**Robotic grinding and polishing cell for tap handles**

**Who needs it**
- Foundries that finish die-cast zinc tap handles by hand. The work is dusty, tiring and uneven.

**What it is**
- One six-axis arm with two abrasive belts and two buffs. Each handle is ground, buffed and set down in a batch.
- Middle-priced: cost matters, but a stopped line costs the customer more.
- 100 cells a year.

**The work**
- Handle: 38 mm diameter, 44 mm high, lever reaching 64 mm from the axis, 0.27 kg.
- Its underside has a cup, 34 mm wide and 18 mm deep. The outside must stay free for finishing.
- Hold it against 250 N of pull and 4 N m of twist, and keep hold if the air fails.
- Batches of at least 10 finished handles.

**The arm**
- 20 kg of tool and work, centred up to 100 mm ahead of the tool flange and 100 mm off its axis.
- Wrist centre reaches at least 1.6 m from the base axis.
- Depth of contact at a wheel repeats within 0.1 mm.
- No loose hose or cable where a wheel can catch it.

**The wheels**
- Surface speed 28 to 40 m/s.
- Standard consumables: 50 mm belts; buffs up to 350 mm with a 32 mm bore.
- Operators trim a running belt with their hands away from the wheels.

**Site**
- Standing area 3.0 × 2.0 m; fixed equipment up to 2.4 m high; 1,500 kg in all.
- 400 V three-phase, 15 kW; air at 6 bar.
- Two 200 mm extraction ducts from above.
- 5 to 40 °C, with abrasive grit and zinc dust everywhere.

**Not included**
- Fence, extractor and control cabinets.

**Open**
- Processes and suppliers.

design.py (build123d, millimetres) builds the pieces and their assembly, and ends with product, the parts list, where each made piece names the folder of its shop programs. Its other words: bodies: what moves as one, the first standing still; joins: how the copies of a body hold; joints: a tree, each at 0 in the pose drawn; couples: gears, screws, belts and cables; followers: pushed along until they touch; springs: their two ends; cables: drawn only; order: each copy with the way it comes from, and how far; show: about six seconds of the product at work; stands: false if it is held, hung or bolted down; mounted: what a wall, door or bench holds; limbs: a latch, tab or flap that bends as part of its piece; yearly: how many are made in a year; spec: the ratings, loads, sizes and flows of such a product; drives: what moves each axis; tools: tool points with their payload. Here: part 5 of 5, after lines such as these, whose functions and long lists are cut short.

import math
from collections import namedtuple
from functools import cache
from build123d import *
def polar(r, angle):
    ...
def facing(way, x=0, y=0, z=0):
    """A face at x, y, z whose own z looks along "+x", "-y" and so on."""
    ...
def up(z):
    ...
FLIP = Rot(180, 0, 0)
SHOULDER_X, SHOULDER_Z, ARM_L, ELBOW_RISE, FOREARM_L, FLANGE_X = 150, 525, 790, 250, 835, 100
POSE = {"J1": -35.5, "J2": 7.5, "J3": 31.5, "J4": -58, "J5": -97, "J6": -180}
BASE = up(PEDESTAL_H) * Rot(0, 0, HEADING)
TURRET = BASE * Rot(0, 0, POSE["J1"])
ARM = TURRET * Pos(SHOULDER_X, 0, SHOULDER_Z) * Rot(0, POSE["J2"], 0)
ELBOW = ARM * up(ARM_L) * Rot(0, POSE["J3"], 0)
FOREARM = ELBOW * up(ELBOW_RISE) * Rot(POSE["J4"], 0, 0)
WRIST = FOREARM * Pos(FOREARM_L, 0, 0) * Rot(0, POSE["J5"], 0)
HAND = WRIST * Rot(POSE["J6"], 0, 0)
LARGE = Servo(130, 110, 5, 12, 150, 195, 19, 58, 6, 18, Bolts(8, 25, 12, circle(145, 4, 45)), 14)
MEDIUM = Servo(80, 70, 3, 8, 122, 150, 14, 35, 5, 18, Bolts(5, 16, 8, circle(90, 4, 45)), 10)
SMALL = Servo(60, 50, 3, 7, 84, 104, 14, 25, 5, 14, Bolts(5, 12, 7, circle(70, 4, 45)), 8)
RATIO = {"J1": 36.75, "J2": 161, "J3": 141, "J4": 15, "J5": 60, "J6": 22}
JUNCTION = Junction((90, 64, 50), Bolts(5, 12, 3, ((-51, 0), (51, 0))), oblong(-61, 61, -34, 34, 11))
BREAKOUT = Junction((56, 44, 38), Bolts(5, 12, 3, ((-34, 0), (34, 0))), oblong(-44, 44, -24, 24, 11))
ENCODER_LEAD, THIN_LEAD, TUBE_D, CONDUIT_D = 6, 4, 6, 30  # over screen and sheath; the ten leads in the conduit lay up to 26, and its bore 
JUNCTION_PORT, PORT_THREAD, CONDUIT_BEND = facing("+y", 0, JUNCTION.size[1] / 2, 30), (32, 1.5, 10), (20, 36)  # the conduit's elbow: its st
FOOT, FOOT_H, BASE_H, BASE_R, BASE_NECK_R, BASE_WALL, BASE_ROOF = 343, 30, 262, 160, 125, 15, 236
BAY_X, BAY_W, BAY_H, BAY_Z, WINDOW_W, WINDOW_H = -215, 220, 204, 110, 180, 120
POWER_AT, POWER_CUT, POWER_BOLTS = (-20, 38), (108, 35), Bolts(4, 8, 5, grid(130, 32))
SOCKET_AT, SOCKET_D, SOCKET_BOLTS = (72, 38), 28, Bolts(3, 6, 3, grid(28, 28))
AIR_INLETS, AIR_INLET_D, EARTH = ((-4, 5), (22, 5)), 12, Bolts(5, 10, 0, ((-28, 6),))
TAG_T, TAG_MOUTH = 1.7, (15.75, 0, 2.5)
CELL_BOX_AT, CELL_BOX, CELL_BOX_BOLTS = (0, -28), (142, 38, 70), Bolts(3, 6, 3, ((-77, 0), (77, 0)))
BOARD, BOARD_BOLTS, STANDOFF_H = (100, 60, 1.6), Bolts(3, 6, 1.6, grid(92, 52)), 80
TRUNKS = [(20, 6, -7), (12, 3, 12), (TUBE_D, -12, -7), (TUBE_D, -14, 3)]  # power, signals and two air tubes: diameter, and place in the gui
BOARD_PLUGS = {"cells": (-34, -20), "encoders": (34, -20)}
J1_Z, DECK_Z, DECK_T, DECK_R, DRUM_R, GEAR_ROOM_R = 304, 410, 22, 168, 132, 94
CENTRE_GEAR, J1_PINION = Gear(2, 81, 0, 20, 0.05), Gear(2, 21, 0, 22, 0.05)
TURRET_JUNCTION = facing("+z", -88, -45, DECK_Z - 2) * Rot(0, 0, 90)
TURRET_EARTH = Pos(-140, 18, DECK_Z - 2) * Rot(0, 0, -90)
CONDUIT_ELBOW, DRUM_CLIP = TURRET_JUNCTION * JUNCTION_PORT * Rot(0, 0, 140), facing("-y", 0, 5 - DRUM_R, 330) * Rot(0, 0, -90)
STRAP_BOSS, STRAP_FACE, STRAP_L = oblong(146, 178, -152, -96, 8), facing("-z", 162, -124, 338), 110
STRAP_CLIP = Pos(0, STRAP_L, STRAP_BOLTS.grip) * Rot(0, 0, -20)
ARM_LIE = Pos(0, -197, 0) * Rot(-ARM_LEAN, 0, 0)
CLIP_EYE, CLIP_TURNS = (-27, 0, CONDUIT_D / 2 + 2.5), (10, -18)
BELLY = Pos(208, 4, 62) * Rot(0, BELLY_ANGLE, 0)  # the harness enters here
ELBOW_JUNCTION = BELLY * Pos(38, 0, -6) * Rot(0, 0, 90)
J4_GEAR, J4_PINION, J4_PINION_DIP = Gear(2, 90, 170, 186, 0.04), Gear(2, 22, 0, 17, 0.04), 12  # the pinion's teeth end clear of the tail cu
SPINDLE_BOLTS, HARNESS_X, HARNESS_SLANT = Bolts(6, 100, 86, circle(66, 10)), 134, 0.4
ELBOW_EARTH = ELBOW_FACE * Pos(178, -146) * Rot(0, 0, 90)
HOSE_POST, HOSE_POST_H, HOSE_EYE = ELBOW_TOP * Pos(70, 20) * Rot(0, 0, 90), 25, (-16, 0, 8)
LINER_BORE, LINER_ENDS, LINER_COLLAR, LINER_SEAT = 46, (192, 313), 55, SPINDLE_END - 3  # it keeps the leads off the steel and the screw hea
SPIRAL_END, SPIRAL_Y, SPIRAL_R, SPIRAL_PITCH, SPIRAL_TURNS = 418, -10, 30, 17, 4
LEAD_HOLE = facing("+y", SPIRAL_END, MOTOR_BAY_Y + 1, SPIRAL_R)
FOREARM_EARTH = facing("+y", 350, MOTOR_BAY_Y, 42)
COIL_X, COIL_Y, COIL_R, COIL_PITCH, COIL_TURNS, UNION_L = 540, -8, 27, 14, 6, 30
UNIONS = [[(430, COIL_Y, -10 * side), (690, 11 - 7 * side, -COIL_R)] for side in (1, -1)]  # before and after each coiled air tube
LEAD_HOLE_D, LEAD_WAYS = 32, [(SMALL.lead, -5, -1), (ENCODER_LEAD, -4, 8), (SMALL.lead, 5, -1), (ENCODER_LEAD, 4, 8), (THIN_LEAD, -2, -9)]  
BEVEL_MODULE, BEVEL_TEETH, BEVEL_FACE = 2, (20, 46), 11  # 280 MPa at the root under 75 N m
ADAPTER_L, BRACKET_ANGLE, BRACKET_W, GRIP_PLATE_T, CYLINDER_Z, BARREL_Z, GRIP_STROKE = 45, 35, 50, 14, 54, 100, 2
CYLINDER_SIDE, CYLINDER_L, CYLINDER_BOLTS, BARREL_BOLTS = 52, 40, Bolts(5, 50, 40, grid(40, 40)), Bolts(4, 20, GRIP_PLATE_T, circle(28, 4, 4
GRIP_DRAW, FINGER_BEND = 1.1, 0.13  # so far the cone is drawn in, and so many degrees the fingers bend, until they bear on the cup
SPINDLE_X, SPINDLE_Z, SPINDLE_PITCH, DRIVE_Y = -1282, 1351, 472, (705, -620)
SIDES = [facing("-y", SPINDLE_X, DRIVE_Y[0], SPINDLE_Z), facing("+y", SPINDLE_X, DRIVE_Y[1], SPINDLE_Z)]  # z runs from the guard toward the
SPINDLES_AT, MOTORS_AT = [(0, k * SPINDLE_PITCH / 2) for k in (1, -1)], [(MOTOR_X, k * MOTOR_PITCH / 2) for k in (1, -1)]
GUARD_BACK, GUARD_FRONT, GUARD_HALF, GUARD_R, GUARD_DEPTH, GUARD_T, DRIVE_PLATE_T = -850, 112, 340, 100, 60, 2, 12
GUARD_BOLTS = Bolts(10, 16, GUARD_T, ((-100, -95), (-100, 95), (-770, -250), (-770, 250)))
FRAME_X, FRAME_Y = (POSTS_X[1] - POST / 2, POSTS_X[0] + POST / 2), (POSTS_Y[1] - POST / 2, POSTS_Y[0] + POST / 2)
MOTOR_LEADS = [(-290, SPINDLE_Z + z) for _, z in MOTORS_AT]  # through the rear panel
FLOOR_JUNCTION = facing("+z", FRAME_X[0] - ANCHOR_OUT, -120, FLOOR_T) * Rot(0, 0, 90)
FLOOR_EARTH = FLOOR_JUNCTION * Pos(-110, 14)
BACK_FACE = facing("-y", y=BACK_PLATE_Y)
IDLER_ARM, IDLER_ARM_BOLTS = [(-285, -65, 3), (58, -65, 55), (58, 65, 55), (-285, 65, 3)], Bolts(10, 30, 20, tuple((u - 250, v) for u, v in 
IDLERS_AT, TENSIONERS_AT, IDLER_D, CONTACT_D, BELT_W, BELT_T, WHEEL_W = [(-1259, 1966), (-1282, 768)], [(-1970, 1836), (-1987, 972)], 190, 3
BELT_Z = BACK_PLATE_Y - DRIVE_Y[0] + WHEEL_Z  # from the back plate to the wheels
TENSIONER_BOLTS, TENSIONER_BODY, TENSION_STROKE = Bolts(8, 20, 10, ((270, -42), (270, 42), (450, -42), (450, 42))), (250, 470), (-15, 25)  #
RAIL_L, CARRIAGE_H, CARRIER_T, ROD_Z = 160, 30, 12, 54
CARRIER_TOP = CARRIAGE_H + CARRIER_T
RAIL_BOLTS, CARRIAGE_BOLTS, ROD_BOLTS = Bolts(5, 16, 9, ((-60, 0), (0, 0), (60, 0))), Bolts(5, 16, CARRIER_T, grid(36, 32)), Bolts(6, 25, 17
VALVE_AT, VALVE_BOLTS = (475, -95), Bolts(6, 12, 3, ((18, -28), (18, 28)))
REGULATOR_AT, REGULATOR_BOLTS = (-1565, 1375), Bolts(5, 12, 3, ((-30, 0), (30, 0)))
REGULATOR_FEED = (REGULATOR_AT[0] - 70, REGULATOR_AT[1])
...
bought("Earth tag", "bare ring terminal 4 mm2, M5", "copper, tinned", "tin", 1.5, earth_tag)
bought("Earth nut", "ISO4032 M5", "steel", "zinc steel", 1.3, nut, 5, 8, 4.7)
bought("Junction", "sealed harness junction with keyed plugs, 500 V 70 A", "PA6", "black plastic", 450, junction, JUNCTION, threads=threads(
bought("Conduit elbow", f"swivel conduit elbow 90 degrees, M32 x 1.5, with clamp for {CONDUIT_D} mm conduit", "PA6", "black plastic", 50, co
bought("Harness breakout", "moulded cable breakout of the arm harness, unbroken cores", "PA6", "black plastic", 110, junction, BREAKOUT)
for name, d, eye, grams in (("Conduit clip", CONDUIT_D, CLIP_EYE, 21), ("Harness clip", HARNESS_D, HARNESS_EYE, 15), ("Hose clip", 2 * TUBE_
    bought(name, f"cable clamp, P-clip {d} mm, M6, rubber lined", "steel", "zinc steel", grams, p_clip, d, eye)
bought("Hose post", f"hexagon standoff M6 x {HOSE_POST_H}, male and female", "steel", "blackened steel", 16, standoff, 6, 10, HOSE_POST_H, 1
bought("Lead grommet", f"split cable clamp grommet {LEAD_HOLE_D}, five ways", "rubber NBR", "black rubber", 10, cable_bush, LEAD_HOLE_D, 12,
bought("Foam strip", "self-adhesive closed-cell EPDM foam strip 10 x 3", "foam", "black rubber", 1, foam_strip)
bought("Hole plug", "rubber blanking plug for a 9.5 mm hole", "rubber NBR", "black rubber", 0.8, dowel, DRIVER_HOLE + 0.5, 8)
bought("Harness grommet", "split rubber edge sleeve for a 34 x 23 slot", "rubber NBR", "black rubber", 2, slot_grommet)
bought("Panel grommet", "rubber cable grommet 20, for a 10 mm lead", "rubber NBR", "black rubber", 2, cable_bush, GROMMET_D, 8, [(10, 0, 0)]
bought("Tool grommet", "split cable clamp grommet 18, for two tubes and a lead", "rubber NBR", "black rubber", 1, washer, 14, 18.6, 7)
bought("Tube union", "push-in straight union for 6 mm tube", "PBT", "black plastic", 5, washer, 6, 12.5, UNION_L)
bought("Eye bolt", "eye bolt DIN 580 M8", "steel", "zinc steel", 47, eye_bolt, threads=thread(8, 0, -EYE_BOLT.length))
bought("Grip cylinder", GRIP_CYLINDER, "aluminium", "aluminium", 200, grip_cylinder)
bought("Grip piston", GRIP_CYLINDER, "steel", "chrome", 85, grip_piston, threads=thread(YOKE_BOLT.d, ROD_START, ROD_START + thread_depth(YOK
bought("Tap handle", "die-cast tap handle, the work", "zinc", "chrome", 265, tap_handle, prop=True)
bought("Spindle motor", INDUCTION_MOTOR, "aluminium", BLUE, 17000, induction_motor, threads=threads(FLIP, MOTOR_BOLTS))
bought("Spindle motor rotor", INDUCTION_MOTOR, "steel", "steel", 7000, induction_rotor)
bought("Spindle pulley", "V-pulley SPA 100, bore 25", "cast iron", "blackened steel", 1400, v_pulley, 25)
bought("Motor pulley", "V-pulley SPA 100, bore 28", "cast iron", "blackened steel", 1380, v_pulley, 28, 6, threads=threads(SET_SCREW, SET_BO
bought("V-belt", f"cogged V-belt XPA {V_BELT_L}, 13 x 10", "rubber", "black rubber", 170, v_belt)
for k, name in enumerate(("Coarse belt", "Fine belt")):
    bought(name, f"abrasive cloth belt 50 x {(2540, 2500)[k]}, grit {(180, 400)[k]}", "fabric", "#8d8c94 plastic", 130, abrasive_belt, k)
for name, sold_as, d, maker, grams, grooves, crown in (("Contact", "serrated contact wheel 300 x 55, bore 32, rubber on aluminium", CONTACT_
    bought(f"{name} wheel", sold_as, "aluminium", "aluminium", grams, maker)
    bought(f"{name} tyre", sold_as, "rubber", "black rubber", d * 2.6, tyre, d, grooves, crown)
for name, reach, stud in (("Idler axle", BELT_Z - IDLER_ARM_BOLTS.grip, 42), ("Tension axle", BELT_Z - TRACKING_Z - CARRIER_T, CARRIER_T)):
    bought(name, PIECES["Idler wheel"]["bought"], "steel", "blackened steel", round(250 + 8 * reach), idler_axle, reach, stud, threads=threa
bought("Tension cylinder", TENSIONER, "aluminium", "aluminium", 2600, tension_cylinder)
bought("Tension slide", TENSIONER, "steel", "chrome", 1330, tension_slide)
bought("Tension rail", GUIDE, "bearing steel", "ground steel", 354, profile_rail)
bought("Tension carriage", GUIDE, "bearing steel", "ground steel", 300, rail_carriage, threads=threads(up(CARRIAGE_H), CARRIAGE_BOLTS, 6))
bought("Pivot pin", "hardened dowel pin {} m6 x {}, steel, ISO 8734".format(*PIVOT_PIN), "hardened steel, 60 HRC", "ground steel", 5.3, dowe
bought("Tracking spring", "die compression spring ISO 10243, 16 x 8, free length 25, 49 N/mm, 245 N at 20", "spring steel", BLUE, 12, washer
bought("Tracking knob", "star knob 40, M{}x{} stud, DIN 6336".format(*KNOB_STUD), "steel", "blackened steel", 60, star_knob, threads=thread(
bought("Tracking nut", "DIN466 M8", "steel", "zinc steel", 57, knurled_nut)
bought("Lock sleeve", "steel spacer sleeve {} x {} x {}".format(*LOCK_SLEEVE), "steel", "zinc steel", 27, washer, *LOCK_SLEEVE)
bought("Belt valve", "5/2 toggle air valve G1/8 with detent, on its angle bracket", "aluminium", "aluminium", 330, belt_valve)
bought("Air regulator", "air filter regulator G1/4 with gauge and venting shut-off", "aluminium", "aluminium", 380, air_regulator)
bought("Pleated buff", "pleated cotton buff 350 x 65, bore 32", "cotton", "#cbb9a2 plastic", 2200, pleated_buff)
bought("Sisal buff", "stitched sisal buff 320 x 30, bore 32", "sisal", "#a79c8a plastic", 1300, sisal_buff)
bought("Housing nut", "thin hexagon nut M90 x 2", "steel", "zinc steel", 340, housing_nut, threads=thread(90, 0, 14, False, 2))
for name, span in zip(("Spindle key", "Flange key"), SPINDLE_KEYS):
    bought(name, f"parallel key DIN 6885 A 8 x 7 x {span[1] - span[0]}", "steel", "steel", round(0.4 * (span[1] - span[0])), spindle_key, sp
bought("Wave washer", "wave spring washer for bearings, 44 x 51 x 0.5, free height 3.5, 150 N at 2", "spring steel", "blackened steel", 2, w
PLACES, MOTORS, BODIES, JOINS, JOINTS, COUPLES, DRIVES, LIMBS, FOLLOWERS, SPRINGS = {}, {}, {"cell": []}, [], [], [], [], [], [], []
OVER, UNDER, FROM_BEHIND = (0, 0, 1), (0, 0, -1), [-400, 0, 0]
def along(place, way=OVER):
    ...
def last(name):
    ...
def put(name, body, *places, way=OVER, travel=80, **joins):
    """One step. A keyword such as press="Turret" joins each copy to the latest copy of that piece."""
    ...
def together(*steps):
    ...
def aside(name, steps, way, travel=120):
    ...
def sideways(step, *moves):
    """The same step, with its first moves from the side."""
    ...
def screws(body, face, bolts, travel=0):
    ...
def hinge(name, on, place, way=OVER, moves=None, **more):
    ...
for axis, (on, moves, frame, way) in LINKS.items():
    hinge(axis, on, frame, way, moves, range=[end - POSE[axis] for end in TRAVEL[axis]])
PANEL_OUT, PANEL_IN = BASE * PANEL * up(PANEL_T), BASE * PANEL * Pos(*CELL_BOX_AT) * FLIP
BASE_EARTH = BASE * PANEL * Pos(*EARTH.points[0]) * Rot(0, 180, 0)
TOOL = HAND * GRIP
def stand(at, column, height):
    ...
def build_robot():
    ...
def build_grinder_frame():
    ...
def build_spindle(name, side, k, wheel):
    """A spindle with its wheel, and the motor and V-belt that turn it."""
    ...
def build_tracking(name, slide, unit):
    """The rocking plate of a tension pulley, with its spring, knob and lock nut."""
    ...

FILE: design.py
def build_belt(name, k):
    """The idler, the tension unit and the abrasive belt of one contact wheel."""
    unit, slide, belt = BACK_FACE * Pos(*TENSIONERS_AT[k]), f"{name} tension", ("Coarse belt", "Fine belt")[k]
    JOINTS.append({"name": slide, "type": "slide", "on": "cell", "moves": slide, "at": list(unit.position), "axis": [1, 0, 0], "range": list(TENSION_STROKE)})
    idler, valve = BACK_FACE * Pos(*IDLERS_AT[k]), unit * Pos(*VALVE_AT)
    steps = [
        put("Tension rail", "cell", unit),
        sideways(screws("cell", unit, RAIL_BOLTS, 30), FROM_BEHIND),
        put("Tension carriage", slide, unit, way=(1, 0, 0), travel=130),
        put("Tension carrier", slide, unit * up(CARRIAGE_H)),
        screws(slide, unit * up(CARRIAGE_H), CARRIAGE_BOLTS),
        together(put("Tension cylinder", "cell", unit), put("Tension slide", slide, unit)),
        screws("cell", unit, TENSIONER_BOLTS),
        sideways(screws(slide, unit * up(CARRIER_TOP), ROD_BOLTS, 40), FROM_BEHIND),
        *build_tracking(name, slide, unit * Rot(0, 0, 180 * k)),
        put("Belt valve", "cell", valve),
        screws("cell", valve, VALVE_BOLTS),
        put("Idler arm", "cell", idler),
        screws("cell", idler, IDLER_ARM_BOLTS),
    ]
    DRIVES.append({"joint": slide, "by": [last("Tension cylinder"), last("Tension slide")], "rated": 490, "peak": 590, "speed": 100})
    for wheel, axle, on, at in ((f"{name} idler", "Idler axle", "cell", IDLERS_AT[k]), (f"{name} tension pulley", "Tension axle", f"{name} tracking", TENSIONERS_AT[k])):
        place = BACK_FACE * Pos(*at, BELT_Z)
        hinge(wheel, on, place)
        steps.append(together(put(axle, on, place, travel=40), put("Idler wheel", wheel, place), put("Idler tyre", wheel, place)))
        COUPLES.append({"follows": wheel, "drive": name, "between": [last("Idler tyre"), last("Contact tyre")], "belt": f"{belt}-1"})
    steps.append(put("Idler nut", "cell", idler * FLIP, travel=30))
    return [*steps, {"put": put(belt, "cell", BACK_FACE * up(BELT_Z + (WHEEL_W - BELT_W) / 2))["put"], "in_place": "wound"}]


def build_grinder():
    steps = build_grinder_frame()
    for k, name in enumerate(("upper belt", "lower belt")):
        steps += build_spindle(name, SIDES[0], k, ("Contact wheel", "Contact tyre")) + build_belt(name, k)
    steps += build_spindle("lower buff", SIDES[1], 0, ["Sisal buff"]) + build_spindle("upper buff", SIDES[1], 1, ["Pleated buff"])
    steps += [put("Air regulator", "cell", BACK_FACE * Pos(*REGULATOR_AT)), screws("cell", BACK_FACE * Pos(*REGULATOR_AT), REGULATOR_BOLTS, 100)]
    for name, side in zip(("belt guard", "buff guard"), SIDES):
        face = side * FLIP * up(GUARD_DEPTH)
        steps += [put("Guard standoff", "cell", *[side * FLIP * Pos(*at) for at in GUARD_BOLTS.points]),
                  *aside(name, [put("Guard face", "cell", face), put("Guard rim", "cell", side * FLIP, way=UNDER, weld="Guard face"), put("Guard rim", "cell", side * up(-GUARD_DEPTH), weld="Guard face")], along(face)),
                  screws("cell", face, GUARD_BOLTS)]
    return steps


def build_tray():
    tray = Pos(*TRAY_AT, TRAY_TOP - TRAY[2])
    return [*stand(Pos(*TRAY_AT) * Rot(0, 0, 90), "Tray column", TRAY_TOP - TRAY[2]), put("Nest tray", "cell", tray),
            put("Tray sleeve", "cell", *[tray * Pos(*at) for at in TRAY_BOLTS.points]),
            put("Tray washer", "cell", *[tray * Pos(*at, SLEEVE_L) for at in TRAY_BOLTS.points]), screws("cell", tray, TRAY_BOLTS),
            put("Tap handle", "cell", *[tray * Pos(*at, TRAY[2] - NEST_DEPTH) for at in NESTS[4:]], rests="Nest tray")]


ORDER = build_grinder() + build_robot() + build_tray()

COUPLES += [
    {"follows": "J1 centre gear", "drive": "J1", "ratio": RATIO["J1"], "between": ["J1 reducer input-1", "J1 reducer carrier-1"], "unit": True},
    {"follows": "J1 rotor", "drive": "J1 centre gear", "ratio": -CENTRE_GEAR.teeth / J1_PINION.teeth, "between": ["J1 pinion-1", "Centre gear-1"]},
    {"follows": "J2 rotor", "drive": "J2", "ratio": RATIO["J2"], "between": ["J2 reducer input-1", "J2 reducer carrier-1"], "unit": True},
    {"follows": "J3 rotor", "drive": "J3", "ratio": -RATIO["J3"], "between": ["J3 reducer input-1", "J3 reducer carrier-1"], "unit": True},
    {"follows": "J4 pinion", "drive": "J4", "ratio": -J4_GEAR.teeth / J4_PINION.teeth, "between": ["J4 pinion-1", "J4 ring gear-1"]},
    {"follows": "J4 rotor", "drive": "J4 pinion", "ratio": RATIO["J4"], "between": ["J4 gearhead input-1", "J4 gearhead output-1"], "unit": True},
    {"follows": "J5 rotor", "drive": "J5", "ratio": RATIO["J5"], "between": ["J5 hypoid pinion-1", "J5 hypoid ring-1"], "unit": True},
    {"follows": "J6 cross shaft", "drive": "J6", "ratio": -BEVEL_TEETH[1] / BEVEL_TEETH[0], "between": ["Bevel pinion-1", "Bevel ring-1"]},
    {"follows": "J6 rotor", "drive": "J6 cross shaft", "ratio": RATIO["J6"], "between": ["J6 hypoid pinion-1", "J6 hypoid ring-1"], "unit": True},
]
# J1 to J3 are rated by their reducers; the wrist by 1.27 and 3.8 N m at the motor, the ratio, and 65 to 70% through the hypoid gears.
# J6's motor could give 42 and 125 N m; the amplifier's current limit keeps it to what the bevels are sized for.
DRIVES[:0] = [
    {"joint": "J1", "by": ["Large servo stator-1", "Large servo rotor-1"], "rated": 980, "peak": 2450, "speed": 195, "brake": True},
    {"joint": "J2", "by": ["Large servo stator-2", "Large servo rotor-2"], "rated": 1225, "peak": 3060, "speed": 175, "brake": True},
    {"joint": "J3", "by": ["Medium servo stator-1", "Medium servo rotor-1"], "rated": 412, "peak": 1029, "speed": 180, "brake": True},
    {"joint": "J4", "by": ["Small servo stator-1", "Small servo rotor-1"], "rated": 54, "peak": 160, "speed": 360, "brake": True},
    {"joint": "J5", "by": ["Small servo stator-2", "Small servo rotor-2"], "rated": 50, "peak": 148, "speed": 360, "brake": True},
    {"joint": "J6", "by": ["Small servo stator-3", "Small servo rotor-3"], "rated": 30, "peak": 75, "speed": 550, "brake": True, "with": "J5"},
    {"joint": "grip", "by": ["Grip cylinder-1", "Grip piston-1"], "rated": 750, "peak": 750, "speed": 50},
]

# ---- Cables and air tubes. A leg is (body, frame, points); a point is x, y, z and the way that the cable runs there.

CABLES = []
SHEATH, AIR_TUBE, COILED_TUBE, DARK_TUBE, EARTH_WIRE = "black rubber", "#d9d9d2 plastic", "#d2401e plastic", "#1d2430 plastic", "#8fb52a plastic"


def cable(d, finish, *legs):
    through = [[body, [round(v, 2) for v in (frame * Pos(*p[:3])).position], along(frame, Vector(p[3:]).normalized())] for body, frame, points in legs for p in points]
    CABLES.append({"d": d, "finish": finish, "through": through})


def plug(axis, kind, way):
    """The last leg of a motor's power (0) or encoder (1) lead, which enters its plug along a way of the motor's frame."""
    body, frame, m = MOTORS[axis]
    box = servo_plugs(m)[kind]
    return body, frame, [(*[(a + b - w * (b - a)) / 2 for a, b, w in zip(box[::2], box[1::2], way)], *way)]


def up_j1(socket, trunk, level):
    """From the back of a socket, through the base at a level, and up the guide tube."""
    (u, v), (_, x, y) = socket, trunk
    return [("cell", BASE, [(BAY_X + 14, u, BAY_Z - v, 1, 0, 0), (x - 70, y, level, 1, 0, 0), (x, y, level + 70, 0, 0, 1), (x, y, BASE_H, 0, 0, 1)]), ("turret", TURRET, [(x, y, DECK_Z + 5, 0, 0, 1)])]


def up_the_arm(side=0):
    """Round the drum, out under the shoulder, through a free loop of 690 and along the lower arm; side sets one of two tubes beside the conduit."""
    arm, eye, legs = ARM * ARM_LIE, (*CLIP_EYE, 0, 1, 0), []
    for body, frame, point, beside in (
            ("turret", TURRET * DRUM_CLIP, eye, (-1, 0, 0.2)), ("turret", TURRET, (50, -149, 352, 1, -0.25, -0.25), (0.25, 0.1, 1)), ("turret", TURRET, (102, -180, 330, 0.64, -0.67, -0.38), (1, 0.9, 0.15)),
            ("turret", TURRET * STRAP_FACE * STRAP_CLIP, eye, (0.6, 0, 1)), ("turret", TURRET, (110, -460, 480, -0.4, 0.15, 0.9), (0, -1, 0.15)),
            ("lower arm", arm * CLIP_FACES[0], eye, (-1, 0, 0.4)), ("lower arm", arm, (-174, -98, 420, 0, 0.04, 1), (-1, 0, 0)), ("lower arm", arm * CLIP_FACES[1], eye, (-1, 0, 0))):
        out = Vector(beside).normalized()
        legs.append((body, frame * Pos(out * (CONDUIT_D / 2 + TUBE_D + 1) * abs(side) + out.cross(Vector(point[3:])) * 4 * side), [point]))
    return legs


def into_the_neck(y, z):
    """From a place on the elbow's breakout in through the belly window."""
    return "elbow", ELBOW * BELLY, [(16, y, z, -1, 0, 0), (-4 - z, y, -20, 0, 0, -1)]


def through_j4(y, x, end=90):
    """Up the neck, through the tail cup, along the J4 bore and round the spiral to an angle; y and x are the lead's place in the bundle."""
    rise = [(HARNESS_X + 10.5 + 0.8 * x, y, 129.5 + 0.6 * x, -0.75, 0, 1), (HARNESS_X + x, y, 162, 0, 0, 1), (HARNESS_X + x, y, 186, 0, 0, 1), (HARNESS_X + x - 2, y, 211, 0, 0, 1), (HARNESS_X + 27, y, 240 - x, 1, 0, 0), (LINER_ENDS[1] - 55, y, 240 - x, 1, 0, 0)]
    first, spiral = 360 * SPIRAL_TURNS + 135, []
    for a, r, back, slope, flare in [(first + 190, SPIRAL_R - 8, 22, 1, 5), (first + 115, SPIRAL_R - 5, 6, 0.4, 9), *[(a, SPIRAL_R, 0, 0.09, 0) for a in range(first, end - 1, -45)]]:
        u, v = polar(r + x, a)
        place = Vector(SPIRAL_END - SPIRAL_PITCH * (a - 90) / 360 - back, SPIRAL_Y + u, v) + Vector(1, *polar(slope, a + 90)).normalized() * y
        spiral.append((*place, slope, *polar(1, a - 90 + flare)))
    return [into_the_neck(y, 21 + x), ("elbow", ELBOW, rise), ("forearm", FOREARM, spiral)]


def into_the_bay(way):
    _, u, v = way
    return "forearm", FOREARM * LEAD_HOLE, [(u, v, -13, 0, 0, 1), (u, v, -1, 0, 0, 1)]


def through_j6(x, z):
    """Into the back of the head, along the J6 bore and out of the adapter's side."""
    return [("head", WRIST, [(-5, -x, 0, 1, 0, 0)]), ("flange", HAND * facing("+x", FLANGE_X), [(x, 8 + z, z - 8, 0, 0, 1), (x, -16 + z, 16 + z, 0, -1, 0)])]


cable(TRUNKS[0][0], SHEATH, *up_j1(POWER_AT, TRUNKS[0], 72), ("turret", TURRET, [(*TRUNKS[0][1:], 458, 0, 0, 1), (-48, -41, 522, -0.85, -0.53, 0), (-102, -74, 458, 0, 0, -1)]))  # motors and brakes
cable(TRUNKS[1][0], SHEATH, *up_j1(SOCKET_AT, TRUNKS[1], 72), ("turret", TURRET, [(*TRUNKS[1][1:], 458, 0, 0, 1), (-48, -9, 513, -0.92, -0.38, 0), (-100, -30, 458, 0, 0, -1)]))  # encoders and reed switches
cable(LARGE.lead, SHEATH, ("turret", TURRET, [(-106, 0, 428, 0, 1, 0), (-104, 45, 473, 0.05, 0, 1), (-101, 45, 501, 0.1, 0, 1)]), plug("J1", 0, (0, -1, 0)))
cable(ENCODER_LEAD, SHEATH, ("turret", TURRET, [(-78, 0, 444, 0, 1, 0), (-80, 24, 472, 0, 0, 1), (-80, 24, 545, 0, 0, 1)]), plug("J1", 1, (0, -1, 0)))
cable(LARGE.lead, SHEATH, ("turret", TURRET, [(-56, -44, 422, 1, 0, 0), (15, -44, 422, 1, 0, 0), (70, 16, 428, 0.1, 1, 0.2)]), plug("J2", 0, (0, 1, 0)))
cable(ENCODER_LEAD, SHEATH, ("turret", TURRET, [(-56, -28, 446, 1, 0, 0), (15, -28, 446, 1, 0, 0), (50, -14, 490, 0, 0.3, 1), (56, 60, 545, 0, 1, 0)]), plug("J2", 1, (-1, 0, 0)))
cable(CONDUIT_D, SHEATH, ("turret", TURRET * CONDUIT_ELBOW, [(CONDUIT_BEND[1], 0, sum(CONDUIT_BEND), 1, 0, 0)]), ("turret", TURRET, [(-82, -144.5, 356, 1, 0, 0)]), *up_the_arm(),
      ("lower arm", ARM, [(-20, -212, ARM_L + 18, 1, -0.1, 0.05)]), ("elbow", ELBOW, [(200, -95, 22, 0.1, 1, 0)]), ("elbow", ELBOW * ELBOW_JUNCTION, [(-BREAKOUT.size[0] / 2, 0, 23, 1, 0, 0)]))  # the leads of J3 to J6
cable(MEDIUM.lead, SHEATH, into_the_neck(-13, 12), ("elbow", ELBOW, [(160, -9, 83, -1, 0.1, -1), (122, -4, 65, -1, 0, -0.1), (88, -4, 63, -1, 0, 0), (48, 36, 56, 0.12, 1, -0.12)]), plug("J3", 0, (0, -1, 0)))
cable(ENCODER_LEAD, SHEATH, into_the_neck(4, 7), ("elbow", ELBOW, [(162, 4, 80, -0.75, 0, -0.65), (122, 5, 64, -1, 0, -0.1), (90, 5, 62, -1, 0, 0), (57, 50, 50, 0, 1, 0)]), plug("J3", 1, (0, -1, 0)))
cable(SMALL.lead, SHEATH, into_the_neck(13, 10), ("elbow", ELBOW, [(160, 56, 110, -0.1, 1, 0.2), (159, 84, 116, 0, 1, 0.1)]), plug("J4", 0, (-1, 0, 0)))
cable(ENCODER_LEAD, SHEATH, into_the_neck(22, 12), ("elbow", ELBOW, [(184, 49, 107, -0.1, 1, 0.2), (187, 70, 106, 0.5, 1, -0.5)]), plug("J4", 1, (0, 1, 0)))
for axis, side, (power, encoder), over, beside in (("J5", -1, LEAD_WAYS[:2], [(438, 69, 34, 1, 0, 0), (473, 56, 32, 1, -0.24, -0.12)], [(437, 78, 26, 1, 0.04, 0.08)]),
                                                   ("J6", 1, LEAD_WAYS[2:4], [(432, 71, 2, 0.35, 0, -1), (472, 56, -29, 1, -0.05, -0.15)], [(418, 65, -4, -0.18, -0.06, -1), (440, 70, -38, 1, -0.1, -0.1)])):
    cable(SMALL.lead, SHEATH, *through_j4(4.1 * side, 1), into_the_bay(power), ("forearm", FOREARM, over), plug(axis, 0, (0, 0, -1)))
    cable(ENCODER_LEAD, SHEATH, *through_j4(3.1 * side, -6.1), into_the_bay(encoder), ("forearm", FOREARM, beside), plug(axis, 1, (0, 0, -1)))
cable(THIN_LEAD, SHEATH, *through_j4(2.2, 7, 180), ("forearm", FOREARM, [(440, -42, 18, 1, 0.3, 0), (COIL_X - 15, COIL_Y, 0, 1, 0, 0), (750, COIL_Y, 0, 1, 0, 0), (805, 0, -40, 1, 0, 0)]), *through_j6(0, 5),
      ("flange", TOOL, [(-22, -72, -8, -0.6, 0.5, 0.6), (-48, 16, 30, 0, 1, 0.3), (-CYLINDER_SIDE / 2, CYLINDER_Z, 38, 1, 0, 0)]))  # reed switches
for k, side in enumerate((1, -1)):  # air to the gripper: shut and open
    ends = [("forearm", FOREARM * Pos(*at), [(x, 0, 0, 1, 0, 0), (x + 14, 0, 0, 1, 0, 0)]) for at in UNIONS[k] for x in (0, UNION_L - 14)]
    wound = 360 * COIL_TURNS + 90 * (1 + side)
    quarters = [(-90, -26, 1.1), *[(a, COIL_PITCH * a / 360, 0.1) for a in range(0, wound + 1, 90)], (wound + 90, COIL_PITCH * wound / 360 + 26, 1.1)]
    coil = [(COIL_X + x, COIL_Y + polar(COIL_R * side, a)[0], polar(COIL_R * side, a)[1], rise, *polar(side, a + 90)) for a, x, rise in quarters]
    x, _, z = CYLINDER_PORTS[k]
    over_the_deck = [(-24 + 4 * side, -48, 464, -0.25, -1, 0), (-90, -116 - 4 * side, 432, -1, -0.1, -0.1), (-146, -126 - 4 * side, 404, 0, -0.3, -1), (-112, -143 - 4 * side, 380, 1, -0.15, -0.05)]
    cable(TUBE_D, AIR_TUBE, *up_j1(AIR_INLETS[k], TRUNKS[2 + k], BAY_Z - AIR_INLETS[k][1]), ("turret", TURRET, over_the_deck), *up_the_arm(-side), ("lower arm", ARM, [(-120, -170 - 4 * side, 860, 0.3, 0.5, 1)]),
          ("elbow", ELBOW * HOSE_POST * up(HOSE_POST_H), [(HOSE_EYE[0] - 3.2 * side, *HOSE_EYE[1:], 0, -1, 0)]), ("elbow", ELBOW, [(109, -4 * side, 260, 1, 0, 0), (LINER_ENDS[0], -4 * side, 258, 1, 0, 0), (280, -4 * side, 258, 1, 0, 0)]), ends[0])
    cable(TUBE_D, COILED_TUBE, ends[1], ("forearm", FOREARM, coil), ends[2])
    cable(TUBE_D, COILED_TUBE, ends[3], ("forearm", FOREARM, [(810, -4 * side, -46, 1, 0, 0)]), *through_j6(3.2 * side, 0),
          ("flange", TOOL, [(30 + 4 * side, -88 + 4 * side, -4, 0.9, 0.1, 0.4), (x + 30, CYLINDER_Z - 30, GRIP_PLATE_T + z - 6, 0, 1, 0.4), (x, CYLINDER_Z, GRIP_PLATE_T + z, -1, 0, 0)]))
(u0, v0), (u1, v1) = BOARD_PLUGS.values()
cable(3, SHEATH, ("cell", PANEL_IN, [(u0, -CELL_BOX[1] / 2, 50, 0, -1, 0), (u0, v0 - 24, 90, 0, 0, 1), (u0, v0 - 12, 102, 0, 1, 0), (u0, v0, 90, 0, 0, -1), (u0, v0, STANDOFF_H + BOARD[2], 0, 0, -1)]))  # cells to board
cable(3, SHEATH, ("cell", PANEL_IN, [(SOCKET_AT[0] - 9, CELL_BOX_AT[1] - SOCKET_AT[1] + 6, 15, 0, 0, 1), (u1, v1 - 24, 90, 0, 0, 1), (u1, v1 - 12, 102, 0, 1, 0), (u1, v1, 90, 0, 0, -1), (u1, v1, STANDOFF_H + BOARD[2], 0, 0, -1)]))  # signal socket to board
for k, side in enumerate((1, -1)):
    x, (y, z), lid, behind = SPINDLE_X + MOTORS_AT[k][0] - 110, MOTOR_LEADS[k], JUNCTION.size[2], FLOOR_JUNCTION.position.X
    unit, valve = BACK_FACE * Pos(*TENSIONERS_AT[k]), BACK_FACE * Pos(*TENSIONERS_AT[k]) * Pos(*VALVE_AT)
    cable(10, SHEATH, ("cell", FLOOR_JUNCTION, [(28, 15 * side, lid, 0, 0, 1)]), ("cell", Location(), [(behind - 15 * side, 380, 800, 0, 0, 1), (-2110, 390, z, 1, 0, 0), (x, DRIVE_Y[0] - 249, z, 0, 1, 0)]))  # belt motors
    cable(10, SHEATH, ("cell", FLOOR_JUNCTION, [(-28, 15 * side, lid, 0, 0, 1)]),
          ("cell", Location(), [(behind - 20 - 10 * side, y, z - 60, 0, 0, 1), (FRAME_X[0] - 6, y, z, 1, 0, 0), (x - 80, y, z, 1, 0, 0), (x, DRIVE_Y[1] + 249, z, 0, -1, 0)]))  # buff motors
    way = [(-100, -60, 39, 0, 1, 0)] if side > 0 else [(80, 200, 39, 0, -1, 0), (40, 100, 86, -1, -0.5, 0), (-60, 62, 86, -1, -0.5, 0), (-92, 24, 56, 0, -1, -0.8)]
    cable(TUBE_D, DARK_TUBE, ("cell", BACK_FACE, [(REGULATOR_AT[0] + 22, REGULATOR_AT[1] + 4 * side, 30, 1, 0, 0), (REGULATOR_AT[0] + 60, REGULATOR_AT[1] + 45 * side, 30, 0, side, 0)]), ("cell", valve, [*way, (-56, 0, 39, 1, 0, 0)]))  # air to the belt valves
    for port, height, rise in ((TENSIONER_BODY[1] - 14, 47, 76), (TENSIONER_BODY[0] + 14, 31, 90)):  # and on to the tension cylinders
        cable(TUBE_D, AIR_TUBE, ("cell", valve, [(-27, 20, height, 1, 0, 0)]), ("cell", unit, [(510, -20, height, 0, 1, 0), (510, rise - 27, height, 0, 1, 0), (port + 27, rise, 55, -1, 0, 0), (port, 50, 55, 0, -1, 0)]))
    cable(3, SHEATH, ("cell", unit, [(TENSIONER_BODY[0], -44, 5, -1, 0, 0), (-170, -44, 5, -1, 0, 0)]),
          ("cell", Location(), [(-2200 - 4 * side, 500, TENSIONERS_AT[k][1] - 130, 0, -0.3, -1), (-2200 - 4 * side, 360, 700, 0, -0.3, -1)]), ("cell", FLOOR_JUNCTION, [(0, 10 * side, lid, 0, 0, -1)]))  # a broken belt trips the reed switch
cable(TUBE_D, DARK_TUBE, ("cell", BACK_FACE, [(*REGULATOR_FEED, 6, 0, 0, 1), (REGULATOR_FEED[0] + 24, REGULATOR_AT[1], 30, 1, 0, 0), (REGULATOR_AT[0] - 22, REGULATOR_AT[1], 30, 1, 0, 0)]))  # air to the regulator
cable(THIN_LEAD, EARTH_WIRE, ("cell", FLOOR_EARTH, [(*TAG_MOUTH, 1, 0, 0)]), ("cell", FLOOR_JUNCTION, [(-JUNCTION.size[0] / 2, 14, 14, 1, 0, 0)]))
cable(THIN_LEAD, EARTH_WIRE, ("turret", TURRET * TURRET_EARTH, [(*TAG_MOUTH, 1, 0, 0.3)]), ("turret", TURRET * TURRET_JUNCTION, [(28, JUNCTION.size[1] / 2, 10, 0, -1, 0)]))
cable(THIN_LEAD, EARTH_WIRE, into_the_neck(22, 24), ("elbow", ELBOW * ELBOW_EARTH, [(31, 0, -12, 0, 0, 1), (*TAG_MOUTH, -1, 0, 0)]))
cable(THIN_LEAD, EARTH_WIRE, *through_j4(-2.2, 7), into_the_bay(LEAD_WAYS[4]), ("forearm", FOREARM * FOREARM_EARTH, [(51, 2, 15, -1, 0, 0), (*TAG_MOUTH, -1, 0, 0)]))
cable(THIN_LEAD, EARTH_WIRE, ("cell", BASE_EARTH, [(*TAG_MOUTH, 1, 0, 0), (36, 0, 24, 0, 0, 1), (38, 16, 42, 0, 1, 0)]), ("cell", PANEL_OUT * Pos(*POWER_AT), [(-46, 0, -18, 0, 0, 1)]))

# ---- One cycle: grind the crown, buff it, lay the handle in its nest. Stations are the angles of J1 to J6.
# The crown rolls through 12 degrees round each wheel, pressed 0.1 into the belt on its rubber tyre and 2 to 3 into the buff.

STATIONS = {
    "start": POSE.values(), "clear": (-37, -3, 42, -59, -98, -180),
    "before belt": (-32.6, -5.9, 47.8, -24.1, -87.8, 23.7), "belt 0": (-28.99, 1.22, 40.99, -21.58, -86.99, 21.06), "belt 3": (-28.6, 2.89, 40.96, -20.24, -91.22, 20.19),
    "belt 6": (-28.18, 4.63, 40.76, -18.98, -95.4, 19.46), "belt 9": (-27.75, 6.45, 40.39, -17.77, -99.51, 18.84), "belt 12": (-27.3, 8.31, 39.86, -16.6, -103.54, 18.33),
    "before buff": (27.8, -5.1, 52.6, 17.8, -100.4, -18.7), "buff 0": (24.23, 3.14, 44.51, 15.56, -99.77, -16.29), "buff 6": (23.36, 7.27, 43.29, 13.54, -108.22, -15.37), "buff 12": (22.46, 11.5, 41.4, 11.57, -116.17, -14.87),
    "over tray": (48.18, -25.8, 47.22, 32.24, 45.8, -59.97), "over nest": (48.18, -20.72, 60.05, 46.53, 31.81, -78.11), "nest": (48.18, -19.74, 61.14, 49.05, 30.43, -81.06),
}
SHUT, OPEN = -GRIP_DRAW, GRIP_STROKE
CYCLE = [("start", 0.1, SHUT), ("clear", 0.3, SHUT), ("before belt", 0.6, SHUT), ("belt 0", 0.25, SHUT), *[(f"belt {angle}", 0.15, SHUT) for angle in (3, 6, 9, 12)], ("before belt", 0.25, SHUT),
         ("before buff", 0.6, SHUT), ("buff 0", 0.25, SHUT), ("buff 6", 0.25, SHUT), ("buff 12", 0.25, SHUT), ("before buff", 0.25, SHUT),
         ("over tray", 0.8, SHUT), ("over nest", 0.3, SHUT), ("nest", 0.15, SHUT), ("nest", 0.15, OPEN), ("nest", 0.15, SHUT), ("over nest", 0.15, SHUT), ("over tray", 0.25, SHUT), ("clear", 0.9, SHUT), ("start", 0.3, SHUT)]
SHOW, clock = [], 0

for station, seconds, grip in CYCLE:
    clock += seconds
    spindles = {f"{level} {wheel} motor": round(way * 600 * clock) for level in ("upper", "lower") for wheel, way in (("belt", -1), ("buff", 1))}
    SHOW.append({"move": {axis: round(angle - POSE[axis], 2) for axis, angle in zip(POSE, STATIONS[station])} | spindles | {"grip": grip}, "seconds": seconds})


def copies(name):
    piece = SHAPES[name]()
    return [place * piece for place in PLACES[name]]


if __name__ == "__main__":
    assembly = Compound(children=[
        *copies("Base"),  # Base
        *copies("Turret"),  # Turret
        *copies("Lower arm"),  # Lower arm
        *copies("Elbow casing"),  # Elbow casing
        *copies("Forearm"),  # Forearm
        *copies("Wrist beam"),  # Wrist beam
        *copies("Wrist head"),  # Wrist head
        *copies("Shoulder shroud"),  # Shoulder shroud
        *copies("Elbow cover"),  # Elbow cover
        *copies("Forearm cover"),  # Forearm cover
        *copies("J4 cover"),  # J4 cover
        *copies("Centre gear"),  # Centre gear
        *copies("J4 ring gear"),  # J4 ring gear
        *copies("J4 spindle"),  # J4 spindle
        *copies("Tool flange"),  # Tool flange
        *copies("J1 pinion"),  # J1 pinion
        *copies("J4 pinion"),  # J4 pinion
        *copies("Collet barrel"),  # Collet barrel
        *copies("Draw rod"),  # Draw rod
        *copies("Guide tube"),  # Guide tube
        *copies("Coupling"),  # Coupling
        *copies("Spindle"),  # Spindle
        *copies("Yoke"),  # Yoke
        *copies("J5 clamp ring"),  # J5 clamp ring
        *copies("Eccentric bush"),  # Eccentric bush
        *copies("Bumper"),  # Bumper
        *copies("Stop pin"),  # Stop pin
        *copies("Inner flange"),  # Inner flange
        *copies("Outer flange"),  # Outer flange
        *copies("Spindle housing"),  # Spindle housing
        *copies("J4 tail cup"),  # J4 tail cup
        *copies("Rear ring"),  # Rear ring
        *copies("Hose guide"),  # Hose guide
        *copies("Pinion retainer"),  # Pinion retainer
        *copies("Bearing cap"),  # Bearing cap
        *copies("Tool adapter"),  # Tool adapter
        *copies("Angle bracket"),  # Angle bracket
        *copies("Gripper plate"),  # Gripper plate
        *copies("Shroud stay"),  # Shroud stay
        *copies("J4 nose cap"),  # J4 nose cap
        *copies("Wrist lid"),  # Wrist lid
        *copies("Head cap"),  # Head cap
        *copies("Connector plate"),  # Connector plate
        *copies("Conduit strap"),  # Conduit strap
        *copies("Trunnion shim"),  # Trunnion shim
        *copies("Seal sleeve"),  # Seal sleeve
        *copies("Pedestal foot"),  # Pedestal foot
        *copies("Pedestal column"),  # Pedestal column
        *copies("Pedestal top"),  # Pedestal top
        *copies("Tray column"),  # Tray column
        *copies("Floor plate"),  # Floor plate
        *copies("Post"),  # Post
        *copies("Top rail"),  # Top rail
        *copies("Sill"),  # Sill
        *copies("Roof panel"),  # Roof panel
        *copies("Rear panel"),  # Rear panel
        *copies("Table leg"),  # Table leg
        *copies("Table top"),  # Table top
        *copies("Table side"),  # Table side
        *copies("Table rail"),  # Table rail
        *copies("Apron"),  # Apron
        *copies("Apron cleat"),  # Apron cleat
        *copies("Partition"),  # Partition
        *copies("Back plate"),  # Back plate
        *copies("Idler arm"),  # Idler arm
        *copies("Tension carrier"),  # Tension carrier
        *copies("Tracking plate"),  # Tracking plate
        *copies("Pivot lug"),  # Pivot lug
        *copies("Drive plate"),  # Drive plate
        *copies("Motor plate"),  # Motor plate
        *copies("Guard face"),  # Guard face
        *copies("Guard rim"),  # Guard rim
        *copies("Cover gasket"),  # Cover gasket
        *copies("Nest tray"),  # Nest tray
        *copies("Bore liner"),  # Bore liner
        *copies("Backup board"),  # Backup board
        *copies("Large servo case"),  # Large servo case
        *copies("Large servo stator"),  # Large servo stator
        *copies("Large servo brake"),  # Large servo brake
        *copies("Large servo encoder"),  # Large servo encoder
        *copies("Large servo rotor"),  # Large servo rotor
        *copies("Medium servo case"),  # Medium servo case
        *copies("Medium servo stator"),  # Medium servo stator
        *copies("Medium servo brake"),  # Medium servo brake
        *copies("Medium servo encoder"),  # Medium servo encoder
        *copies("Medium servo rotor"),  # Medium servo rotor
        *copies("Small servo case"),  # Small servo case
        *copies("Small servo stator"),  # Small servo stator
        *copies("Small servo brake"),  # Small servo brake
        *copies("Small servo encoder"),  # Small servo encoder
        *copies("Small servo rotor"),  # Small servo rotor
        *copies("J1 reducer case"),  # J1 reducer case
        *copies("J1 reducer carrier"),  # J1 reducer carrier
        *copies("J1 reducer input"),  # J1 reducer input
        *copies("J2 reducer case"),  # J2 reducer case
        *copies("J2 reducer carrier"),  # J2 reducer carrier
        *copies("J2 reducer input"),  # J2 reducer input
        *copies("J3 reducer case"),  # J3 reducer case
        *copies("J3 reducer carrier"),  # J3 reducer carrier
        *copies("J3 reducer input"),  # J3 reducer input
        *copies("J4 gearhead case"),  # J4 gearhead case
        *copies("J4 gearhead output"),  # J4 gearhead output
        *copies("J4 gearhead input"),  # J4 gearhead input
        *copies("J5 hypoid ring"),  # J5 hypoid ring
        *copies("J5 hypoid pinion"),  # J5 hypoid pinion
        *copies("J6 hypoid ring"),  # J6 hypoid ring
        *copies("J6 hypoid pinion"),  # J6 hypoid pinion
        *copies("Bevel ring"),  # Bevel ring
        *copies("Bevel pinion"),  # Bevel pinion
        *copies("Needle bearing"),  # Needle bearing
        *copies("Pinion nut"),  # Pinion nut
        *copies("Cross shaft nut"),  # Cross shaft nut
        *copies("Pinion shim"),  # Pinion shim
        *copies("J5 ring shim"),  # J5 ring shim
        *copies("J6 ring shim"),  # J6 ring shim
        *copies("Bevel shim"),  # Bevel shim
        *copies("J4 bearing outer"),  # J4 bearing outer
        *copies("J4 bearing inner"),  # J4 bearing inner
        *copies("Wrist bearing outer"),  # Wrist bearing outer
        *copies("Wrist bearing inner"),  # Wrist bearing inner
        *copies("Tail bearing outer"),  # Tail bearing outer
        *copies("Tail bearing inner"),  # Tail bearing inner
        *copies("Bearing 7203 outer"),  # Bearing 7203 outer
        *copies("Bearing 7203 inner"),  # Bearing 7203 inner
        *copies("Bearing 6002 outer"),  # Bearing 6002 outer
        *copies("Bearing 6002 inner"),  # Bearing 6002 inner
        *copies("Bearing 6005 outer"),  # Bearing 6005 outer
        *copies("Bearing 6005 inner"),  # Bearing 6005 inner
        *copies("Bearing 6205 outer"),  # Bearing 6205 outer
        *copies("Bearing 6205 inner"),  # Bearing 6205 inner
        *copies("Tube seal"),  # Tube seal
        *copies("J4 seal"),  # J4 seal
        *copies("Wrist seal"),  # Wrist seal
        *copies("Bore seal"),  # Bore seal
        *copies("Pinion seal"),  # Pinion seal
        *copies("Motor O-ring"),  # Motor O-ring
        *copies("J3 motor O-ring"),  # J3 motor O-ring
        *copies("Tube O-ring"),  # Tube O-ring
        *copies("J1 O-ring"),  # J1 O-ring
        *copies("J2 O-ring"),  # J2 O-ring
        *copies("J3 O-ring"),  # J3 O-ring
        *copies("Grease plug"),  # Grease plug
        *copies("Cup O-ring"),  # Cup O-ring
        *copies("Lid O-ring"),  # Lid O-ring
        *copies("Bush O-ring"),  # Bush O-ring
        *copies("Large washer"),  # Large washer
        *copies("End washer"),  # End washer
        *copies("Pinion washer"),  # Pinion washer
        *copies("Pulley washer"),  # Pulley washer
        *copies("Lock washer"),  # Lock washer
        *copies("Slot washer"),  # Slot washer
        *copies("Set screw"),  # Set screw
        *copies("Countersunk screw"),  # Countersunk screw
        *copies("Idler nut"),  # Idler nut
        *copies("Tray washer"),  # Tray washer
        *copies("Tray sleeve"),  # Tray sleeve
        *copies("Cable bush"),  # Cable bush
        *copies("Circlip"),  # Circlip
        *copies("Pinion key"),  # Pinion key
        *copies("Cross shaft key"),  # Cross shaft key
        *copies("Dowel"),  # Dowel
        *copies("Base dowel"),  # Base dowel
        *copies("Bumper sleeve"),  # Bumper sleeve
        *copies("Power socket"),  # Power socket
        *copies("Panel socket"),  # Panel socket
        *copies("Cell box"),  # Cell box
        *copies("Board standoff"),  # Board standoff
        *copies("Guard standoff"),  # Guard standoff
        *copies("Air inlet"),  # Air inlet
        *copies("Earth tag"),  # Earth tag
        *copies("Earth nut"),  # Earth nut
        *copies("Junction"),  # Junction
        *copies("Conduit elbow"),  # Conduit elbow
        *copies("Harness breakout"),  # Harness breakout
        *copies("Conduit clip"),  # Conduit clip
        *copies("Harness clip"),  # Harness clip
        *copies("Hose clip"),  # Hose clip
        *copies("Hose post"),  # Hose post
        *copies("Lead grommet"),  # Lead grommet
        *copies("Foam strip"),  # Foam strip
        *copies("Hole plug"),  # Hole plug
        *copies("Harness grommet"),  # Harness grommet
        *copies("Panel grommet"),  # Panel grommet
        *copies("Tool grommet"),  # Tool grommet
        *copies("Tube union"),  # Tube union
        *copies("Eye bolt"),  # Eye bolt
        *copies("Grip cylinder"),  # Grip cylinder
        *copies("Grip piston"),  # Grip piston
        *copies("Tap handle"),  # Tap handle
        *copies("Spindle motor"),  # Spindle motor
        *copies("Spindle motor rotor"),  # Spindle motor rotor
        *copies("Spindle pulley"),  # Spindle pulley
        *copies("Motor pulley"),  # Motor pulley
        *copies("V-belt"),  # V-belt
        *copies("Coarse belt"),  # Coarse belt
        *copies("Fine belt"),  # Fine belt
        *copies("Contact wheel"),  # Contact wheel
        *copies("Contact tyre"),  # Contact tyre
        *copies("Idler wheel"),  # Idler wheel
        *copies("Idler tyre"),  # Idler tyre
        *copies("Idler axle"),  # Idler axle
        *copies("Tension axle"),  # Tension axle
        *copies("Tension cylinder"),  # Tension cylinder
        *copies("Tension slide"),  # Tension slide
        *copies("Tension rail"),  # Tension rail
        *copies("Tension carriage"),  # Tension carriage
        *copies("Pivot pin"),  # Pivot pin
        *copies("Tracking spring"),  # Tracking spring
        *copies("Tracking knob"),  # Tracking knob
        *copies("Tracking nut"),  # Tracking nut
        *copies("Lock sleeve"),  # Lock sleeve
        *copies("Belt valve"),  # Belt valve
        *copies("Air regulator"),  # Air regulator
        *copies("Pleated buff"),  # Pleated buff
        *copies("Sisal buff"),  # Sisal buff
        *copies("Housing nut"),  # Housing nut
        *copies("Spindle key"),  # Spindle key
        *copies("Flange key"),  # Flange key
        *copies("Wave washer"),  # Wave washer
        *copies("Screw M10x16"),  # Screw M10x16
        *copies("Screw M5x12"),  # Screw M5x12
        *copies("Screw M5x10"),  # Screw M5x10
        *copies("Screw M5x16"),  # Screw M5x16
        *copies("Screw M8x20"),  # Screw M8x20
        *copies("Screw M10x30"),  # Screw M10x30
        *copies("Screw M10x25"),  # Screw M10x25
        *copies("Screw M8x25"),  # Screw M8x25
        *copies("Screw M10x20"),  # Screw M10x20
        *copies("Screw M6x25"),  # Screw M6x25
        *copies("Screw M6x30"),  # Screw M6x30
        *copies("Screw M6x12"),  # Screw M6x12
        *copies("Screw M5x25"),  # Screw M5x25
        *copies("Screw M10x35"),  # Screw M10x35
        *copies("Screw M12x40"),  # Screw M12x40
        *copies("Screw M6x16"),  # Screw M6x16
        *copies("Screw M16x45"),  # Screw M16x45
        *copies("Screw M4x8"),  # Screw M4x8
        *copies("Screw M3x6"),  # Screw M3x6
        *copies("Screw M10x40"),  # Screw M10x40
        *copies("Screw M10x60"),  # Screw M10x60
        *copies("Screw M5x20"),  # Screw M5x20
        *copies("Screw M4x16"),  # Screw M4x16
        *copies("Screw M4x40"),  # Screw M4x40
        *copies("Screw M4x12"),  # Screw M4x12
        *copies("Screw M8x75"),  # Screw M8x75
        *copies("Screw M5x80"),  # Screw M5x80
        *copies("Screw M6x100"),  # Screw M6x100
        *copies("Screw M5x50"),  # Screw M5x50
        *copies("Screw M8x30"),  # Screw M8x30
        *copies("Screw M6x20"),  # Screw M6x20
        *copies("Screw M4x20"),  # Screw M4x20
        *copies("Screw M16x30"),  # Screw M16x30
    ])

product = {
    "name": "Robotic grinding and polishing cell",
    "yearly": 100,
    "pieces": PIECES,
    "bodies": BODIES,
    "joins": JOINS,
    "joints": JOINTS,
    "couples": COUPLES,
    "limbs": LIMBS,
    "followers": FOLLOWERS,
    "springs": SPRINGS,
    "drives": DRIVES,
    "tools": [{"on": "Tool flange-1", "at": list((HAND * Pos(FLANGE_X, 0, 0)).position), "payload_kg": 20}],
    # The controller and the cell cabinet stand apart: their cables end at the base's two sockets and at the grinder's floor junction.
    # Rails   200 V three-phase, six-axis servo amplifier: J1 and J2 14 A (42 peak), J3 6 A (18), J4 and J5 2.8 A (8.4), J6 2 A (5)
    #         90 V DC, the amplifier's brake relays: 0.3 A for each of six spring brakes
    #         5 V, main board: 0.3 A for each of six encoders;  24 V, supply unit: 0.1 A for the reed switches
    #         6 V, four cells by way of the backup board: 1 mA, which keeps the encoders' counts
    #         400 V three-phase, four inverters: 6 A and at most 15 N m for each spindle motor, set for zinc to 2,100 rpm (belts) and 1,900 (buffs), 32 to 35 m/s;  air 6 bar, from the cabinet's valves
    # Leads   power socket - trunk of 20 (J1 and J2 4 mm2 on 70 A contacts, J3 1.5 on 40 A, wrist 0.75 and brakes 0.5 on 16 A, earth) - turret junction
    #         signal socket - trunk of 12 (six encoder pairs, 5 V, 6 V, 24 V, two inputs) - turret junction
    #         turret junction - 14 to motor and brake, and 6 to encoder, of J1 and J2 (amplifier axes 1 and 2)
    #         turret junction - conduit of 30 - elbow breakout - 10 (J3) or 8 to motor and brake, and 6 to encoder, of J3 to J6 (axes 3 to 6)
    #         elbow breakout - 4 to the gripper's reed switches (hand inputs 1 and 2);  floor junction - 10 to each spindle motor, 3 to each tension cylinder's reed switch
    # Earth   a core of each power lead; base, turret, elbow, forearm and grinder frame each have a screw of their own, on bare metal
    # Fuses   breakers in the cabinets, 20 A for the amplifier and 10 A for each inverter; 500 mA on the backup board
    # Stop    the two-channel buttons on cabinet and pendant open the amplifier's contactors, drop the brakes and take the inverters' torque off
    "cables": CABLES,
    "order": ORDER,
    "show": SHOW,
    "stands": False,
    "mounted": ["Pedestal foot-1", "Pedestal foot-2", "Floor plate-1"],
    "spec": {
        "grams": 1225000,  # the arm weighs 250 kg; pedestal 85, gripper 2, grinder 800 and tray with its stand 88 are estimates
        "volts": 400,  # the controller's transformer makes the servos' 200 V from it
        "watts": 15000,
        "flows": [{"of": "air", "bar": 6, "in": list((inlet * up(15)).position), "out": list((inlet * up(-15)).position), "bore": 3.5} for inlet in PLACES["Air inlet"]],
    },
}
